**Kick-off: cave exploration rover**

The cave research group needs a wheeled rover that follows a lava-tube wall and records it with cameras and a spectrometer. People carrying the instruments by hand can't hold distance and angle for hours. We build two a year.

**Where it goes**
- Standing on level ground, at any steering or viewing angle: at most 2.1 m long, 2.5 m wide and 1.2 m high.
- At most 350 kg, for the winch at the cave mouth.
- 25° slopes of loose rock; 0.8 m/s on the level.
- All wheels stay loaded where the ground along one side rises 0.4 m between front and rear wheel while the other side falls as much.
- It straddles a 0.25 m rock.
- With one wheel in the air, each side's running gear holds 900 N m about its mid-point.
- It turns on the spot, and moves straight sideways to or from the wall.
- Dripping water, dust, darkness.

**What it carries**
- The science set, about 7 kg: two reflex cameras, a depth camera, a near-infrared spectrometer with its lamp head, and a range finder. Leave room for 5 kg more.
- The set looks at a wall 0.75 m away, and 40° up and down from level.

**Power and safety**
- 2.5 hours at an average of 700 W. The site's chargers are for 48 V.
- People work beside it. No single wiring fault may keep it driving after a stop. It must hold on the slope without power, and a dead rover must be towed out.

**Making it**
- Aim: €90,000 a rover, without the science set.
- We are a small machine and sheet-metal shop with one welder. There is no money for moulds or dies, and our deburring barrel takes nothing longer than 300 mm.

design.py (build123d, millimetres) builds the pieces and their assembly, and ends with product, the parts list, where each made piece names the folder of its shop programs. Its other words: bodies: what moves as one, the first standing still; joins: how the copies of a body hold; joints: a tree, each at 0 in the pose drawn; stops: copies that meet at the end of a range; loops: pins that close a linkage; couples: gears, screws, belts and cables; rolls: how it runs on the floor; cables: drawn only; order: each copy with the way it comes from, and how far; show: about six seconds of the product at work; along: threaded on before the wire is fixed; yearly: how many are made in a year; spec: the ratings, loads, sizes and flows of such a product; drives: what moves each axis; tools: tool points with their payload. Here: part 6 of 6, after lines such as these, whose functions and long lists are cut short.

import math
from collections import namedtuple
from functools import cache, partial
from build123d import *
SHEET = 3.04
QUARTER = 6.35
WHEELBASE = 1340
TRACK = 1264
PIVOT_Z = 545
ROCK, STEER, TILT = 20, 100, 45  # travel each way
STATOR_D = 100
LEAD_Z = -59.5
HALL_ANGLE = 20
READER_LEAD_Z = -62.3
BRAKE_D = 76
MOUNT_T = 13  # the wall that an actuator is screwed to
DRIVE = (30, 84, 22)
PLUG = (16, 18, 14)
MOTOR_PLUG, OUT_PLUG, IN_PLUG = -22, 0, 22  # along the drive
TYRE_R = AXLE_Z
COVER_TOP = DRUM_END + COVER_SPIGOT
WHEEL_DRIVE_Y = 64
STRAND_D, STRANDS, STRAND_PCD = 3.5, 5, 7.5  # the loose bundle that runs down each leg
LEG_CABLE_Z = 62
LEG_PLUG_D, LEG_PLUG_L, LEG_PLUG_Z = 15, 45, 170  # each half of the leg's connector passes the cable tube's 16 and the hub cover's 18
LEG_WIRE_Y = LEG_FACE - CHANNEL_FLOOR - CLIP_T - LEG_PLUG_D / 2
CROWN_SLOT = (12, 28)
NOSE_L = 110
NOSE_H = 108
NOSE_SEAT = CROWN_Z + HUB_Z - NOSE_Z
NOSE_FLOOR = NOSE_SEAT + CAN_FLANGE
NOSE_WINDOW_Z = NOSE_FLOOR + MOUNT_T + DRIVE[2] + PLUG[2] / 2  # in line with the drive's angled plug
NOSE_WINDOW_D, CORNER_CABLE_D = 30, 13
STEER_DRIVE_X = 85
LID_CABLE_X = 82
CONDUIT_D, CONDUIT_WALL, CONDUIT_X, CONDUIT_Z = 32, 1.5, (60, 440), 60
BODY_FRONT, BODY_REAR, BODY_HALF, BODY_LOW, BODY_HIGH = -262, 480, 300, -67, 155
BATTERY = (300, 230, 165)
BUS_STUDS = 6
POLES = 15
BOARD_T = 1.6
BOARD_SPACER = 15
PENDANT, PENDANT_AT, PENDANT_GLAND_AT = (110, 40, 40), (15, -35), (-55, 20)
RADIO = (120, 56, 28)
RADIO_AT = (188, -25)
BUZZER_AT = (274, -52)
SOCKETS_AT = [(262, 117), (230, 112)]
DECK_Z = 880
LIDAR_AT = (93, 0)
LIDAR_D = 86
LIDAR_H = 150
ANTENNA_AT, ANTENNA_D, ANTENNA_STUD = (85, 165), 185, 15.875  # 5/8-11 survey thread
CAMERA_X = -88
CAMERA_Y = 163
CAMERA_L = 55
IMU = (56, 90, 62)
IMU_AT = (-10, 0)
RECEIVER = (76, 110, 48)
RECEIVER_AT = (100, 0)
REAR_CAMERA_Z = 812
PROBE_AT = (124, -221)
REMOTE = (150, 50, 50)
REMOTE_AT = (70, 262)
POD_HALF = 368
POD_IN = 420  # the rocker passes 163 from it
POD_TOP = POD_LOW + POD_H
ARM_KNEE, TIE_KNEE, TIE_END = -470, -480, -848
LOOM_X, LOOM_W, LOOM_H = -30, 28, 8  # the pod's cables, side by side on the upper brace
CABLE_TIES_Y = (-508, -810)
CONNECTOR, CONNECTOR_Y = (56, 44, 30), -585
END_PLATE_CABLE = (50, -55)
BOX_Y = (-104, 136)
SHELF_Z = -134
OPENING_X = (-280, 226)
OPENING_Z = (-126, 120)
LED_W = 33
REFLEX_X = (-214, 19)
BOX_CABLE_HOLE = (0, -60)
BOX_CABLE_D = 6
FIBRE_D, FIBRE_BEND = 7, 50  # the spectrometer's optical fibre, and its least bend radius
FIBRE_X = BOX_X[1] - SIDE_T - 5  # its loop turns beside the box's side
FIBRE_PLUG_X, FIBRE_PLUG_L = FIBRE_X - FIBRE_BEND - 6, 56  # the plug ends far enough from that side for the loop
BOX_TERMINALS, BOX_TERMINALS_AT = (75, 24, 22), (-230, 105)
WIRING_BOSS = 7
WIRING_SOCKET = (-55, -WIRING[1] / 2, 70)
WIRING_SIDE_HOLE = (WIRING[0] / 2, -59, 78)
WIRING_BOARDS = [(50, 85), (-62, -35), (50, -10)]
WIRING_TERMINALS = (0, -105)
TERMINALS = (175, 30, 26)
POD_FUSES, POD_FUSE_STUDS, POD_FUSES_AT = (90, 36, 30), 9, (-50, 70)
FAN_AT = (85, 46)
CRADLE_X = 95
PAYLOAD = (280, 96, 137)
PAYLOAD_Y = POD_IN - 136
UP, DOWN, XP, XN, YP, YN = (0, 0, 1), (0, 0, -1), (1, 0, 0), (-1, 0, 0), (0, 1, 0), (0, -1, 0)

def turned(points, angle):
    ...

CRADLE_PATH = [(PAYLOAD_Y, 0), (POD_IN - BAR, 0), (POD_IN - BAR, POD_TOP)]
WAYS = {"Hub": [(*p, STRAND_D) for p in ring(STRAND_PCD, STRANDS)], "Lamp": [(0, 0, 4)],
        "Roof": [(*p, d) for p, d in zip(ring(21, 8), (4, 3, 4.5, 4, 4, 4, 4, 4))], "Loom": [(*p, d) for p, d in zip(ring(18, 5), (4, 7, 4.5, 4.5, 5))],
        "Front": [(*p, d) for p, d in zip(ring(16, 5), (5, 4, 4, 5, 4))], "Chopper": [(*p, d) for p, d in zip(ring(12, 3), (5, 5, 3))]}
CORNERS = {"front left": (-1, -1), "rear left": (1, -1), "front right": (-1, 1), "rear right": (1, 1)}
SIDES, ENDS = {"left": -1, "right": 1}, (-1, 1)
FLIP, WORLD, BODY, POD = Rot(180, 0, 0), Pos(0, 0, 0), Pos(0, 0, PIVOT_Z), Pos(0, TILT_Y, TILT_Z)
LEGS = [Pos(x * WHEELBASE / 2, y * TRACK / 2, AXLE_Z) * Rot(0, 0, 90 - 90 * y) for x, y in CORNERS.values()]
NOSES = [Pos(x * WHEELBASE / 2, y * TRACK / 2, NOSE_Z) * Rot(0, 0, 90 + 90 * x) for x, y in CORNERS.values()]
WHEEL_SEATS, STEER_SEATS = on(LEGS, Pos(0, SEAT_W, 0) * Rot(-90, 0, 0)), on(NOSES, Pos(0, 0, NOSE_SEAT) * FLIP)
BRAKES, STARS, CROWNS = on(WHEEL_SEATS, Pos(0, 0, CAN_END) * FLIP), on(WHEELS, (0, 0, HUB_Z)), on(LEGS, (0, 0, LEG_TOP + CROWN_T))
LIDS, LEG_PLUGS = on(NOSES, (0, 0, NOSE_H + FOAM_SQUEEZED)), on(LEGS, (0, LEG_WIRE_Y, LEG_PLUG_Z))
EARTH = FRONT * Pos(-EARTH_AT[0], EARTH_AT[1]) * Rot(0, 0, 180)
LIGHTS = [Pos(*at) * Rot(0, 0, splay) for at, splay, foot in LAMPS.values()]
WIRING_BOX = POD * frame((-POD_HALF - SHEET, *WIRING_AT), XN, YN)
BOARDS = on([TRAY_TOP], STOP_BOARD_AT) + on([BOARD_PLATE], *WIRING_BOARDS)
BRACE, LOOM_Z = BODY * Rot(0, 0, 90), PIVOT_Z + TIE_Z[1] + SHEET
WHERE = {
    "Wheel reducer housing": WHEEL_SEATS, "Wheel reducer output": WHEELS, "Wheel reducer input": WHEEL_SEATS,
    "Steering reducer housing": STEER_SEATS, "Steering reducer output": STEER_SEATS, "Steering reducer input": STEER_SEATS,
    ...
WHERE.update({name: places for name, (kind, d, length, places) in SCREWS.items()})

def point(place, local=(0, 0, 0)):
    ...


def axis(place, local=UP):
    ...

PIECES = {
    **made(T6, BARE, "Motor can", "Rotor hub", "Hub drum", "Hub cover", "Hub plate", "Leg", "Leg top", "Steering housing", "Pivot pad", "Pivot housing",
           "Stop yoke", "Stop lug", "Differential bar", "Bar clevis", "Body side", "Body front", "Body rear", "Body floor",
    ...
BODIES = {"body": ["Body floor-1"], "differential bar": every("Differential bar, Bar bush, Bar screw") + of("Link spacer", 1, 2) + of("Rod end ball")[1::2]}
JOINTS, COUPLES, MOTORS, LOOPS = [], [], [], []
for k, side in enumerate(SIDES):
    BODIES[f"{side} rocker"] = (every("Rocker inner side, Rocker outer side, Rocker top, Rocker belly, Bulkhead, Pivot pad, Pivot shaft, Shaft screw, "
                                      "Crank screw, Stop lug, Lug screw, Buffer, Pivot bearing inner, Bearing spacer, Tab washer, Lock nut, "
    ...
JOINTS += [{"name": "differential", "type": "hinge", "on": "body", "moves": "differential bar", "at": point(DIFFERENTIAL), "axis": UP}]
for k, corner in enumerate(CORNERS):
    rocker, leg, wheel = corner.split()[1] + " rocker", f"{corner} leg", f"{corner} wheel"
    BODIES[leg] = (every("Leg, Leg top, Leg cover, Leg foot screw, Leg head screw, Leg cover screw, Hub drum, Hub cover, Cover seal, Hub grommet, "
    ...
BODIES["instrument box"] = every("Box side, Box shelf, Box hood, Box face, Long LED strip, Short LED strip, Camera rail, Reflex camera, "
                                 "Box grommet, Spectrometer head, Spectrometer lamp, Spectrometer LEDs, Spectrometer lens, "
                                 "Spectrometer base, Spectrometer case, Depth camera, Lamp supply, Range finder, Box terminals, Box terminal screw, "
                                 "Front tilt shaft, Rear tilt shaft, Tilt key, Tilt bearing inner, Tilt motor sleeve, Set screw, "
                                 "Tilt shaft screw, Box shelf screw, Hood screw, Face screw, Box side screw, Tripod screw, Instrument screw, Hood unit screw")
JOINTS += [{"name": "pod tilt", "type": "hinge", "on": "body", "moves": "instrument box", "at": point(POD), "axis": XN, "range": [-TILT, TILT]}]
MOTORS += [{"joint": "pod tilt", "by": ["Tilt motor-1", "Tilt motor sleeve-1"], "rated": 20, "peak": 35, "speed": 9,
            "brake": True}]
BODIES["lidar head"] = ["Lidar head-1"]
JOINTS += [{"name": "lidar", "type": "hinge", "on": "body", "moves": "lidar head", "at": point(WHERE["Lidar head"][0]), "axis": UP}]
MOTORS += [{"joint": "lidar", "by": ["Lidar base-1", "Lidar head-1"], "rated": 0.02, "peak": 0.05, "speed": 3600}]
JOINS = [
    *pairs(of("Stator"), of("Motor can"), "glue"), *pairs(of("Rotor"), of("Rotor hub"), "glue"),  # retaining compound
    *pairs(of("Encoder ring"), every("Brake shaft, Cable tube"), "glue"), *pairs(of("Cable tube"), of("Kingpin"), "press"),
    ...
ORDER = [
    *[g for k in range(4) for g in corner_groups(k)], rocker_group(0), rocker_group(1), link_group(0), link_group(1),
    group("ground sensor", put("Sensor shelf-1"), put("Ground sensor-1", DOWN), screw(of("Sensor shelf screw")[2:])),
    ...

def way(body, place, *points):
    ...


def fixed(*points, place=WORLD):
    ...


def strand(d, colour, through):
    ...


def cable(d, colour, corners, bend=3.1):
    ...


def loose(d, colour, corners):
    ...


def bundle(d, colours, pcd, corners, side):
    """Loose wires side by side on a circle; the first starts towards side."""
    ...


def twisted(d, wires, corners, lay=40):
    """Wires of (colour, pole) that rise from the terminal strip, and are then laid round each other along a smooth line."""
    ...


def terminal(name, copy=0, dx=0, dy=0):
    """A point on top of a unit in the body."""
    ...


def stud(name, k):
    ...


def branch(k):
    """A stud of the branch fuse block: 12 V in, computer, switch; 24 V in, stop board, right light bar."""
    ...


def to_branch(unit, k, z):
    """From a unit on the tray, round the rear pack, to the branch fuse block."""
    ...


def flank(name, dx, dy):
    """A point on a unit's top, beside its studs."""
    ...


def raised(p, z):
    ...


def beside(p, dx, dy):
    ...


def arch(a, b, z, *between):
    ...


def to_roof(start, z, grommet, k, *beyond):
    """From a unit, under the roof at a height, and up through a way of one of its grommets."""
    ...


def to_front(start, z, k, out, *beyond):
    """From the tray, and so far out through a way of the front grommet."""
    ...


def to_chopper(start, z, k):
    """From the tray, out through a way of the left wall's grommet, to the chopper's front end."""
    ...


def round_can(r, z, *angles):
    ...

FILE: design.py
def corner_cables(k, corner):
    (x, y), rocker, leg = CORNERS[corner], corner.split()[1] + " rocker", f"{corner} leg"
    bus, hub, nose = stud("Bus block", 1 + k), WHEEL_SEATS[k], NOSES[k]
    steer, wheel = NOSE_FLOOR + MOUNT_T + DRIVE[2] + PLUG[2], COVER_TOP + DRIVE[2] + PLUG[2]  # the tops of the drives' plugs
    motor, reader, winding, plug_x = NOSE_SEAT - LEAD_Z, NOSE_SEAT - READER_LEAD_Z, STATOR_D / 2 - 2.5, STEER_DRIVE_X - PLUG[0] / 2
    high, bore = (655 if y > 0 else 612) + 7 * x, (5 * x, y * (238 + 5 * x), PIVOT_Z + 5 * x)  # two lie side by side in each pivot's bore
    inside = [(120 + 8 * x, -40, high), raised(bore, high)] if y > 0 else [(140, bore[1], high)]
    leads = ("red", "black", "green", "yellow", "white")
    conduit, crown, phases = (y * TRACK / 2, PIVOT_Z + CONDUIT_Z), STRAND_PCD / 2 + STRAND_D - CROWN_SLOT[1], ("orange", "brown", "grey")
    return [
        cable(CORNER_CABLE_D, "black", fixed(bus, raised(bus, high), *inside, bore)
              + way(rocker, WORLD, (bore[0], y * (TRACK / 2 - 60), bore[2]), (20 * x, *conduit), (x * (CONDUIT_X[1] + 10), *conduit))
              + way(rocker, nose, (NOSE_L + 35, IN_PLUG, NOSE_WINDOW_Z), (plug_x + PLUG[0], IN_PLUG, NOSE_WINDOW_Z))),
        *bundle(STRAND_D, leads, STRAND_PCD,
                way(rocker, nose, (LID_CABLE_X, 0, steer), (LID_CABLE_X, 0, NOSE_H + 32), (0, 0, NOSE_H + 32))
                + way(leg, CROWNS[k], (0, 0, crown), (0, LEG_WIRE_Y, crown)) + way(leg, LEG_PLUGS[k], (0, 0, LEG_PLUG_L)), axis(LEGS[k], XN)),
        *bundle(STRAND_D, leads, STRAND_PCD, way(leg, LEG_PLUGS[k], (0, 0, -LEG_PLUG_L)) + way(leg, LEGS[k], (0, LEG_WIRE_Y, LEG_CABLE_Z))
                + way(leg, hub, (0, -LEG_CABLE_Z, -45), *round_can(78, -45, 225, 180, 140), (-IN_PLUG, WHEEL_DRIVE_Y + 2, -45),
                      (-IN_PLUG, WHEEL_DRIVE_Y + 2, wheel)), axis(LEGS[k], XN)),
        *bundle(PHASE_D, phases, 3.2, way(rocker, nose, (plug_x, MOTOR_PLUG, NOSE_WINDOW_Z), (65, MOTOR_PLUG, NOSE_WINDOW_Z), (66, 0, motor), (winding, 0, motor)), UP),
        cable(2.5, "white", way(rocker, nose, (STEER_DRIVE_X, MOTOR_PLUG - 4, steer), (STEER_DRIVE_X, MOTOR_PLUG - 4, steer + 10),
                                *round_can(62, motor, -HALL_ANGLE), *round_can(winding, motor, -HALL_ANGLE))),
        cable(2, "blue", way(rocker, nose, (STEER_DRIVE_X + 5, MOTOR_PLUG - 4, steer), (STEER_DRIVE_X + 5, MOTOR_PLUG - 4, steer + 11),
                             *round_can(64, reader, -40, -70, -100, -130, -160), (-66, 0, reader), (-32, 0, reader + 0.3))),
        *bundle(PHASE_D, phases, 3.2, way(leg, hub, (-MOTOR_PLUG, WHEEL_DRIVE_Y + 3, wheel), (-MOTOR_PLUG, WHEEL_DRIVE_Y + 3, -50), *round_can(80, -54, 42),
                                          (76, 0, LEAD_Z), (winding, 0, LEAD_Z)), axis(hub, XP)),
        cable(2.5, "white", way(leg, hub, (4 - MOTOR_PLUG, WHEEL_DRIVE_Y - 4, wheel), (4 - MOTOR_PLUG, WHEEL_DRIVE_Y - 4, -54), *round_can(66, -56, 42),
                                *round_can(66, LEAD_Z, HALL_ANGLE), *round_can(winding, LEAD_Z, HALL_ANGLE))),
        cable(2, "blue", way(leg, hub, (-4 - MOTOR_PLUG, WHEEL_DRIVE_Y - 5, wheel), (-4 - MOTOR_PLUG, WHEEL_DRIVE_Y - 5, -54), *round_can(59, -54, 95, 120),
                             *round_can(61, READER_LEAD_Z, 145), *round_can(64, READER_LEAD_Z, 165), (-66, 0, READER_LEAD_Z), (-32, 0, READER_LEAD_Z - 0.3))),
        cable(3, "red", way(leg, hub, (OUT_PLUG, WHEEL_DRIVE_Y + PLUG[0] / 2, -70), (OUT_PLUG, 86, -70), (40, 78, -74), (58, 45, -90),
                            *round_can(BRAKE_D / 2, -92, 40))),
    ]


def battery_post(k, pole):
    return tuple(point(WHERE["Battery"][k], (pole * BATTERY[0] / 4, 0, BATTERY[2])))


def stop_board(x, y, plug=10):
    return tuple(point(BOARDS[0], (x, y, BOARD_SPACER + BOARD_T + plug)))


def in_wiring(*points):
    return fixed(*points, place=WIRING_BOX)


def in_box(*points):
    return way("instrument box", POD, *points)


def driver_board(k, x, y, plug=10):
    return (WIRING_BOARDS[k][0] + x, WIRING_BOARDS[k][1] + y, WIRING_BOSS + SHEET + BOARD_SPACER + BOARD_T + plug)


def pole(k):
    return (WIRING_TERMINALS[0] + TERMINALS[0] * ((k + 0.5) / POLES - 0.5), WIRING_TERMINALS[1], WIRING_BOSS + SHEET + TERMINALS[2])


def pod_fuse(k):
    """A stud of the pod's fuse block: three driver boards, instrument box, left light bar, service socket, fan, payload computer, and the feed."""
    return (POD_FUSES_AT[0], POD_FUSES_AT[1] + POD_FUSES[0] * ((k + 0.5) / POD_FUSE_STUDS - 0.5), WIRING_BOSS + SHEET + POD_FUSES[2])


def box_pole(k, z=SHELF_Z + BOX_TERMINALS[2]):
    return (BOX_TERMINALS_AT[0] + 12 * k - 30, BOX_TERMINALS_AT[1], z)


def box_feed(wires, outside, inside):
    """Twisted as far as the end plate; from there side by side through a slack loop, and each to its own pole of the box's terminals."""
    laid = twisted(CORE_D, wires, outside)
    ends, along = [Vector(*wire["through"][-1][1]) for wire in laid], (inside[1][1] - inside[0][1]).normalized()
    side = ends[0] - sum(ends, Vector()) / len(ends)
    looped = bundle(CORE_D, [colour for colour, k in wires], 2.1 * CORE_D, inside, (side - along * side.dot(along)).normalized())
    for k, (wire, loop) in enumerate(zip(laid, looped)):
        wire["through"] += loop["through"] + strand(CORE_D, "black", [(*in_box(box_pole(k))[0], DOWN)])["through"]
    return laid


def to_pod(colour, start, z, k, lane, beyond):
    """From the body in a lane along the upper brace, under its ties, to the pod's connector; and from that to the pod's top."""
    d, x, half = WAYS["Loom"][k][2], LOOM_X + lane, CONNECTOR[1] / 2
    low, plug = LOOM_Z + d / 2 + 0.3, LOOM_Z + 9
    return [cable(d, colour, to_roof(start, z, "Loom", k, (x, -345, low - 22), (x, TIE_KNEE + 6, low), (x, CABLE_TIES_Y[0] - 14, low), (x, CONNECTOR_Y + half + 12, plug),
                                     (x, CONNECTOR_Y + half, plug))),
            cable(d, colour, fixed((x, CONNECTOR_Y - half, plug), (x, CONNECTOR_Y - half - 12, plug), (x, CABLE_TIES_Y[1] + 20, low), (x, TIE_END - 4, low),
                                   (x - 60, TIE_END - 14, 826 + lane / 2), (-300, -910 - lane, 828)) + beyond)]


def box_wire(n, colour, a, b):
    """The nth wire inside the wiring box, with its slack to one side."""
    z, (dx, dy) = 62 + 4 * (n % 8), turned([(30, 0)], 110 * n)[0]
    return loose(2.5, colour, in_wiring(a, raised(a, z), ((a[0] + b[0]) / 2 + dx, (a[1] + b[1]) / 2 + dy, z + 8), raised(b, z), b))


def down_wiring(u, w, end, *inside):
    """In at the top of the wiring box, to a terminal."""
    return in_wiring((u - 25, 245, 10), (u, 205, w), (u, 140, w), *inside, raised(end, 76), end)


PHASE_D, CORE_D = 2.7, 1.8
ISOLATOR_END, RELEASE_END = point(WHERE["Isolator"][0], (0, 0, -40)), point(WHERE["Release socket"][0], (0, 0, -22))
GLAND_END, GLAND_MOUTH = (point(WHERE["Pendant gland"][0], (0, 0, z)) for z in (-22, 22))
REAR_STOP, POD_STOP, ROOF_STOP = (point(place, (0, 0, -47)) for place in WHERE["Stop button"])
V24, V12, POD24 = (partial(terminal, "Converter", k, dy=4) for k in range(3))
RELAY, PC, PORT = (partial(terminal, name, 0) for name in ("Safety relay", "Computer", "Ethernet switch"))
MINUS, FUSED_MINUS, RECEIVER_END = stud("Bus block", BUS_STUDS - 1), stud("Fuse block", 4), (REMOTE_AT[0] + REMOTE[0] / 2, REMOTE_AT[1])
SDA, SCL, ZERO, BOX_PLUS, FIVE, ANGLE, SENSOR_ZERO, TO_STOP = range(8)  # poles of the terminal strip

TO_TILT, TO_STRIPS, TO_LAMP, BAR_PLUS = (8, 9), (10, 11), (12, 13), 14
BOX_WIRES = [(colour, driver_board(k, *pin), pole(n)) for k, load in enumerate((TO_STRIPS, (TO_STOP, TO_TILT[1]), TO_LAMP))
             for colour, pin, n in (("black", (-24.9, -28, 15), ZERO), ("orange", (27.5, -28), load[0]), ("white", (32.5, -28), load[1]),
                                    ("yellow", (0, 29), SDA), ("blue", (2.5, 29), SCL))]
BOX_WIRES += [("red", pod_fuse(k), end) for k, end in enumerate([driver_board(n, -32.5, -28, 15) for n in range(3)] + [pole(BOX_PLUS), pole(BAR_PLUS)])]
BOX_WIRES += [(colour, driver_board(1, x, 29), pole(n)) for colour, x, n in (("brown", -30, SENSOR_ZERO), ("green", -27.5, ANGLE), ("red", -25, FIVE))]

# 48 V: two 22 Ah packs in parallel, each on its own plugged leads of 16 mm2, through the 100 A fuse and the isolator. The charging socket lies ahead of the isolator,
#   on its own 10 A fuse. The fuse block feeds three converters (10 A each) and the inverter (20 A). The contactor feeds the bus block, with 30 A for each corner:
#   8 x 15 A rated, which the computer holds to 100 A in all. All fuses on 48 V are rated 80 V.
#   The chopper on the bus block takes all that the motors give back when the packs are full: 720 W down 25 degrees, of its 1 kW. It clamps at 57.6 V, over the
#   charger's 56.8 and under the packs' limit of 58.4. Its thermal switch goes to the computer, which then halts the rover on its brakes.
#   The inverter's case is bonded to the body by a lead and a screw of its own.
# 12 V, 25 A, on 4 mm2 to the branch fuse block: computer (7.5 A, 1.5 mm2) and switch (7.5 A, 1.5 mm2).
#   The switch's ports supply radio, lidar and cameras; the computer's supply inertial unit, satellite receiver, probes and buzzer; each port limits its current.
# 24 V, 12 A, on 2.5 mm2 to the branch fuse block: right light bar (3 A, 0.5 mm2) and stop board (7.5 A, 1.5 mm2). The board fuses the safety relay and the
#   stop receiver (1 A), the contactor's coil and the torque-off inputs (1.5 A), and four brakes of 0.83 A (6.3 A).
# 24 V, 12 A for the pod, on 2.5 mm2 through its connector to the pod fuse block: payload computer, instrument box and service socket (5 A each, 0.75 mm2),
#   three driver boards and left light bar (3 A each), fan (1 A).
# Each corner has one 13 mm cable (2 x 4 mm2, CAN, the 24 V brake pair, and the two torque-off channels in a screen of their own), plugged at the bus block and at its
#   steering drive. Five loose, fine-stranded leads go on to the wheel drive: 2 x 2.5 mm2, and CAN, torque-off and brake, each in its own screen and sheath.
#   They part at the connector behind the leg's cover, so a leg, an actuator or a lid comes off with no wire cut; above it 550 mm take the steering's 105 degrees.
#   Each drive has three phases of 2.5 mm2, a Hall lead (white) and an encoder lead (blue). The brake pair only loops through the plugs, to the brake's lead (red).
# Stop: the three buttons and the receiver each reach the safety relay on two channels; the contactor's mirror contact and the resets go to it too. It has five paths:
#   the contactor's coil, on a cable of its own; torque-off A and torque-off B, either of which stops all eight drives; the brakes; and the tilt motor's lead.
#   So no one short keeps a drive running. Feeds go to the relay on one plug, and its outputs come back on another, which has no pin that stays live.
# Brakes: they get current only through the safety relay and then the stop board's lift relay, which the computer or the pendant closes.
#   A 24 V battery on the release socket supplies safety relay, receiver and brake path of a dead rover; a bridge in its plug cuts the feed of contactor and torque-off.
#   The brakes then lift only while the pendant's switch is held and no stop is pressed.
# Driver boards 1 and 3 dim the strip lights and the spectrometer's lamp. Board 2 runs the tilt motor on five wires: two for the motor, in which its limit switches lie,
#   and 5 V, 0 V and the angle for its encoder. Each board limits its load to 1.9 A, and its four plugs all differ. The wheel and steering motors don't hang on them.
# Six wires of 0.75 mm2 feed the instrument box's terminals: 24 V and 0 V (3.5 A) for the lamp supply, the spectrometer and its head, and the two dimmed pairs.
#   The lamp supply gives 5 and 12 V to the cameras and the range finder (25 W), and gathers the box's data.
# A cable of several cores is drawn to one of its poles
CABLES = [
    *[c for k, corner in enumerate(CORNERS) for c in corner_cables(k, corner)],
    # supply; the packs' leads are long enough to let them down
    *[cable(9, colour, arch(battery_post(k, s), beside(end, 0, 10 * k - 5), 676 + 8 * s, beside(battery_post(k, s), 30, 85 - 10 * s)[:2],
                            (beside(battery_post(k, s), 110, 0)[0] if k else 250 + 12 * s, 175 - 10 * s if k else 0)))
      for k in range(2) for s, colour, end in ((-1, "red", stud("Main fuse", 0)), (1, "black", MINUS))],
    cable(9, "red", fixed(stud("Main fuse", 1), raised(stud("Main fuse", 1), ISOLATOR_END[2]), beside(ISOLATOR_END, 0, -5))),
    cable(9, "red", fixed(beside(ISOLATOR_END, 0, 5), beside(ISOLATOR_END, -30, 5), raised(stud("Contactor", 1), 600), stud("Contactor", 1))),
    cable(9, "red", arch(stud("Contactor", 0), stud("Bus block", 0), 592)), cable(9, "red", arch(stud("Contactor", 1), stud("Fuse block", BUS_STUDS - 1), 622)),
    cable(7, "black", arch(FUSED_MINUS, MINUS, 560)),
    *[cable(WAYS["Chopper"][k][2], colour, to_chopper(source, 572 + 6 * k, k))
      for k, (colour, source) in enumerate((("red", flank("Bus block", -42, 13)), ("black", flank("Bus block", 42, 13)), ("grey", PC(80, -60))))],
    *[cable(4, colour, arch(source, terminal("Converter", k, 40, dy), 560 + dy / 2 + 9 * k)) for k in range(3)
      for colour, source, dy in (("red", stud("Fuse block", k), 10), ("black", FUSED_MINUS, -10))],
    *[cable(4, colour, fixed(point(WHERE["Charge socket"][0], (dy, 0, -22)), (dy - 215, SOCKETS_AT[1][0] - dy, 657), (dy - 215, -30, 657), (dy - 150, -268 + dy, 596),
                             (290, -268 + dy, 596), raised(end, 580), end)) for colour, dy, end in (("red", -3, stud("Charge fuse", 0)), ("black", 3, flank("Bus block", 42, -13)))],
    cable(4, "red", arch(stud("Charge fuse", 1), stud("Main fuse", 1), 574, (410, -245), (410, -140))),
    cable(3, "green", fixed((-282, -195, 520), (-282, -208, 520), point(EARTH, (34, 0, 2.4)), point(EARTH, (15.5, 0, 2.4)))),
    *[cable(5, "red", to_front(source, 610 - 2 * k, k, 36, *loop, (-307, -240, z), (-307, -207, z)), 5)
      for source, k, z, loop in ((stud("Fuse block", 3), 0, 615, [(-310, -215, 740), (-320, -170, 810), (-330, -95, 745), (-325, -190, 690)]),
                                 (FUSED_MINUS, 3, 565, [(-300, -245, 720), (-300, -150, 770), (-345, -165, 700), (-345, -235, 660)]))],
    # computers and sensors
    cable(9, "yellow", to_branch(V12(-30), 0, 632)), cable(7, "red", to_branch(V24(-25), 3, 626)),
    cable(6, "yellow", to_branch(PC(80, 0), 1, 642)), cable(6, "yellow", to_branch(PORT(40, 0), 2, 636)),
    cable(5, "blue", arch(PC(80, 40), PORT(-35, 0), 596)), cable(4, "green", arch(PC(80, -50), flank("Bus block", -34, -13), 580)),
    cable(5, "blue", fixed(PORT(-20, 20), raised(PORT(-20, 20), 691), (-222, 190, 691), point(WHERE["Data socket"][0], (0, 0, -40)),
                           point(WHERE["Data socket"][0], (0, 0, -22)))),
    *[cable(4, colour, to_front(start, 650, k, out, (BODY_FRONT - out, -200, 692), (8 + BODY_FRONT - out, 110, 692), *beyond)) for colour, start, k, out, beyond in (
        ("green", PORT(-5, 20), 1, 18, [(-276, 100, 520), (-276, RADIO_AT[0] - RADIO[0] / 2, 520)]),
        ("black", PC(-70, 0), 2, 23, [(-296, 170, 565), (-296, 210, 565)]),
        ("black", PC(-70, -40), 4, 28, [(-300, 110, 560), (-305, 200, 480), (-280, BUZZER_AT[0] - 18, PIVOT_Z + BUZZER_AT[1])]))],
    *[cable(4, "black", to_roof(start, z, "Roof", k, *beyond)) for start, z, k, beyond in (
        (PORT(10, 20), 662, 4, [(200, 0, 790), (200, 0, DECK_Z + 14), (LIDAR_AT[0] + LIDAR_D / 2, 0, DECK_Z + 14)]),
        *[(PORT(25, 20 * s), 670 + 12 * s, 4 - s, [(150, 130 * s, 770), (10, CAMERA_Y * s, 820), (CAMERA_X + CAMERA_L, CAMERA_Y * s, 820)]) for s in ENDS],
        (PC(50, 60), 668, 6, [(200, -30, 830), (RECEIVER_AT[0] + RECEIVER[0] / 2, -30, 830)]),
        (PC(30, 60), 674, 7, [(215, 60, 858), (60, 62, 856), (IMU[0] / 2 + IMU_AT[0], 30, 850)]),
        (PC(10, 60), 680, 0, [(262, -150, 725), (262, -236, 725), (315, -230, 760), (315, -230, REAR_CAMERA_Z - 20)]))],
    cable(4, "black", fixed((RECEIVER_AT[0], RECEIVER[1] / 2, 825), (RECEIVER_AT[0], 110, 825), (ANTENNA_AT[0], ANTENNA_AT[1] - 34, 855),
                            (ANTENNA_AT[0], ANTENNA_AT[1] - 34, DECK_Z + 15.5))),
    loose(5, "#1c62d8", fixed((CAMERA_X + CAMERA_L, -CAMERA_Y - 10, 826), (0, -200, 818), (60, -241, 800), (PROBE_AT[0] - 30, -241, 788))),
    cable(4, "#1c62d8", to_roof(PC(60, -60), 660, "Loom", 0, (120, -241, 722), (120, -241, DECK_Z - QUARTER - 122))),
    # right light bar
    cable(4, "red", to_roof(branch(5), 668, "Lamp", 0, (-244, 70, 750), point(LIGHTS[0], (14, -75, 14)), point(LIGHTS[0], (0, -75, 14)))),
    # stop circuit
    cable(2.5, "red", to_branch(stop_board(-32.5, -28, 15), 4, 618)), cable(2.5, "black", arch(V24(5), stop_board(-24.9, -28, 15), 554)),
    cable(6, "red", arch(stop_board(-33, 26), RELAY(-40, 12), 620)), cable(7, "yellow", arch(stop_board(21, 26), RELAY(-40, -12), 606)),
    cable(7, "yellow", arch(stop_board(21, -28), flank("Bus block", -42, -13), 568)), cable(4, "red", arch(RELAY(-28, -12), flank("Contactor", -10, 20), 584)),
    cable(3, "green", arch(stop_board(-6, 29), PC(80, -30), 604)), cable(3, "green", arch(PC(80, 20), RELAY(-30, 12), 600, (415, -30))),
    cable(3, "grey", arch(flank("Contactor", 10, 20), RELAY(-45, 0), 578)),
    cable(5, "white", fixed(stop_board(-7.5, -28), raised(stop_board(-7.5, -28), 548), (290, -270, 548), (425, -262, 560), beside(RELEASE_END, -25, 0), RELEASE_END)),
    cable(3, "white", fixed(stop_board(7, 29), raised(stop_board(7, 29), 572), (400, -45, 572), beside(GLAND_END, -20, 0), GLAND_END)),
    cable(3, "grey", fixed(RELAY(-45, -6), raised(RELAY(-45, -6), 590), raised(beside(GLAND_END, -15, 0), 590), beside(GLAND_END, -15, 0), GLAND_END)),
    cable(5, "yellow", fixed(GLAND_MOUTH, beside(GLAND_MOUTH, 25, 0), (515, -85, 535), (508, -75, PIVOT_Z + PENDANT_AT[1]),
                             point(WHERE["Release pendant"][0], (-PENDANT[0] / 2, 0, 28)))),
    cable(4.5, "yellow", fixed(RELAY(35, 12), raised(RELAY(35, 12), 610), raised(beside(REAR_STOP, -25, 0), 610), beside(REAR_STOP, -25, 0), REAR_STOP)),
    cable(4.5, "yellow", fixed(RELAY(20, 12), raised(RELAY(20, 12), 690), (300, ROOF_STOP[1], 690), raised(beside(ROOF_STOP, 50, 0), 690),
                               raised(beside(ROOF_STOP, 50, 0), 630), raised(ROOF_STOP, 630), ROOF_STOP)),
    cable(4.5, "yellow", to_roof(RELAY(5, 12), 658, "Roof", 2, (190, RECEIVER_END[1], 735), (*RECEIVER_END, 735))),
    cable(3, "red", to_roof(stop_board(-20, 28), 686, "Roof", 1, (198, RECEIVER_END[1], 745), (*RECEIVER_END, 745))),
    *to_pod("yellow", RELAY(-5, 12), 666, 2, -10.5, fixed((-290, -1030, 800), (-285, POD_STOP[1], 725), raised(POD_STOP, 725), POD_STOP)),
    *to_pod("red", RELAY(-18, 12), 672, 3, -5, down_wiring(-9, 48, pole(TO_STOP), (-70, 110, 84), (-85, 10, 84))),
    # pod
    *to_pod("black", POD24(-30), 655, 1, 2, down_wiring(0, 55, pod_fuse(8), (-15, 105, 76))),
    *to_pod("blue", PORT(25, 0), 678, 4, 9.5, fixed((-280, 300, POD_TOP + 20), (-90, PAYLOAD_Y - 22, 110), (CRADLE_X + 100, PAYLOAD_Y - 42, 105), (CRADLE_X + 100, CRADLE_PATH[0][0] + 4, 105),
                                                    place=POD)),
    *twisted(3, (("orange", BAR_PLUS), ("black", ZERO)), in_wiring((-40, -65, 78), (-20, 35, 78), (-9, 142, 62), (-9, 182, 60))
             + fixed((-426, -1006, 799), (-420, -942, 819), (-402, -887, 824), (-320, -866, 838), (-200, -842, 838), (-155, -745, 806), (-140, -620, 790), (-150, -515, 755),
                     point(LIGHTS[1], (0, -105, 0)))),
    loose(4, "white", in_wiring(pod_fuse(7), raised(pod_fuse(7), 75), (-10, 90, 80), (9, 140, 48), (9, 200, 48))
          + fixed((-400, -1020, 822), (-345, -930, 815), (-345, -885, 865), (-345, -927, 895), (-345, -972, 868), (-332, -942, 822),
                  (-250, -955, 770), (CRADLE_X - PAYLOAD[0] / 2, -950, 720))),
    loose(3, "grey", in_wiring(pole(SDA), raised(pole(SDA), 75), (-95, 60, 85), (0, 125, 66), (0, 225, 66))
          + fixed((-330, -980, 835), (-200, -1000, 760), (CRADLE_X - PAYLOAD[0] / 2, -930, 745))),
    *twisted(CORE_D, (("red", FIVE), ("black", ANGLE), ("black", SENSOR_ZERO), ("red", TO_TILT[0]), ("black", TO_TILT[1])),
             in_wiring((0, -65, 80), (18, 44, 80), (9, 138, 62), (9, 182, 60))
             + fixed((-420, 222, 175), (-385, 203, 198), (-335, 203, 194), (-250, 285, 176),
                     *[(x, POD_IN - dy, 157) for x, dy in ((-170, 48), (-60, 37), (60, 40), (170, 40), (240, 44))],
                     (295, POD_IN - 82, 150), (322, 270, 132), (340, 200, 126), (388, 185, 105), (397, 180, 55), (397, 157, 32), place=POD), 60),
    *[box_wire(n, *wire) for n, wire in enumerate(BOX_WIRES)],
    loose(2.5, "black", in_wiring(pod_fuse(6), raised(pod_fuse(6), 70), (-80, 20, 90), (-123, 20, 70), (-123, FAN_AT[0] - 40, 70))),
    loose(3, "red", in_wiring(pod_fuse(5), raised(pod_fuse(5), 84), (WIRING_SOCKET[0], -110, 70), beside(WIRING_SOCKET, 0, 22))),
    *box_feed(list(zip(("white", "black", "red", "white", "black", "black"), (*TO_STRIPS, BOX_PLUS, *TO_LAMP, ZERO))),
              in_wiring((92, -68, 78), (112, -60, 78), (126, *WIRING_SIDE_HOLE[1:]), (142, *WIRING_SIDE_HOLE[1:]), (162, -54, 64), (176, -32, 34), (192, -12, 12),
                        (193, -11, -8)),
              fixed((12 - POD_HALF, *END_PLATE_CABLE), (-346, *END_PLATE_CABLE), (-346, 75, -175), place=POD)
              + in_box((-346, 0, -165), (-346, *BOX_CABLE_HOLE), (-285, *BOX_CABLE_HOLE), box_pole(2.5, -50), box_pole(2.5, -75))),
    cable(BOX_CABLE_D, "blue", in_box((251, 0, 64), (251, *BOX_CABLE_HOLE), (301, *BOX_CABLE_HOLE), (301, 0, -165))
          + fixed((301, 75, -175), (301, PAYLOAD_Y + 28, -120), (301, PAYLOAD_Y + 38, 60), (CRADLE_X + PAYLOAD[0] / 2, PAYLOAD_Y + 38, 60), place=POD)),
    # instruments: 24 V from the box's terminals
    cable(4, "black", in_box(box_pole(2), box_pole(2, -30), (264, 85, -30), (262, 50, -10), (240, 15, 30), (240, 15, 64))),
    cable(4, "black", in_box(box_pole(3), box_pole(3, -70), (-115, 20, -70), (-115, -19, -70))),
    cable(3, "black", in_box(box_pole(5), box_pole(5, -85), (150, 105, -85), (150, 105, -112), (150, 70, -112))),
    loose(3, "red", in_box(box_pole(1), box_pole(1, -45), (-300, 40, -30), (-300, 10, 112), (-250, -60, 114), (-268, -116, 112), (-288, -122, 140),
                           (-296, BOX_Y[0] - 2.2, 148))),
    *[cable(1.5, "red", in_box(*[(x + dx * s, BOX_Y[0] - dy, z + t * (LED_W / 2 + 1.5)) for dx, dy in ((-6, 2.2), (-6, 8), (7, 8), (7, 2.2))]))
      for x, s in zip(OPENING_X, ENDS) for z, t in zip(OPENING_Z, ENDS)],  # from strip to strip
    # instruments: data, and 5 or 12 V, from the lamp supply
    *[cable(3, "black", in_box((130, 20 + 8 * k, 100), (100, 60, 128), (x + 85, 90, 128), (x + 85, 90, 60), (x + 70, 90, 60))) for k, x in enumerate(REFLEX_X)],
    cable(3, "grey", in_box((130, -10, 140), (0, -30, 145), (-32, -58, 140))),
    cable(3, "grey", in_box((130, 0, 150), (-200, -20, 145), (-250, -50, 100), (-250, -80, 90))),
    *[loose(3, colour, in_box((x, -20, 64), (x, -20, 10), (x - 70, -10, -15), (60, 0, z), (40, -19, z)))
      for colour, x, z in (("red", 255, -45), ("blue", 235, -35))],
    cable(4, "black", in_box((250, 30, 64), (250, 30, 45), (230, 30, 20), (230, 30, SHELF_Z + 90))),
    loose(FIBRE_D, "white", in_box((36, -30, SHELF_Z + 122), (110, -20, -12), (FIBRE_X, -20, -10), (FIBRE_X, -50, -109), (FIBRE_PLUG_X, -50, -109))),
]

product = {
    "name": "Cave exploration rover",
    "yearly": 2,
    "pieces": PIECES, "bodies": BODIES, "joins": JOINS, "joints": JOINTS, "loops": LOOPS, "couples": COUPLES, "drives": MOTORS, "order": ORDER,
    "cables": CABLES,
    "stops": [{"joint": f"{side} rocker", "at": s * ROCK, "between": [f"Stop yoke-{k + 1}", f"Buffer-{2 * k + 1 + (s * y < 0)}"]}
              for k, (side, y) in enumerate(SIDES.items()) for s in ENDS],
    "rolls": {"along": XN, "wheels": [[f"{corner} wheel", f"Tyre-{k + 1}"] for k, corner in enumerate(CORNERS)]},
    "tools": [{"on": "Box shelf-1", "at": point(POD, (0, -30, -60)), "payload_kg": 5}],  # room for further instruments
    "show": [{"move": {"roll": 700, "lidar": 1080}, "seconds": 1.5},
             {"move": {"pod tilt": TILT}, "seconds": 0.8}, {"move": {"pod tilt": -TILT}, "seconds": 1}, {"move": {"pod tilt": 0}, "seconds": 0.5},
             {"move": {f"{corner} steering": 90 for corner in CORNERS}, "seconds": 1},
             {"move": {f"{corner} steering": -47 * x * y for corner, (x, y) in CORNERS.items()}, "seconds": 1},
             {"move": {f"{corner} steering": 0 for corner in CORNERS}, "seconds": 0.6}],
    "spec": {"grams": 260000,
             "volts": 48, "watts": 700, "run_hours": 2.5, "size": [WHEELBASE + 2 * TYRE_R, None, DECK_Z + LIDAR_H],
             "loads": [{"joint": f"{side} rocker", "newton_metres": 900} for side in SIDES]},  # on their stops, with one wheel in the air
}
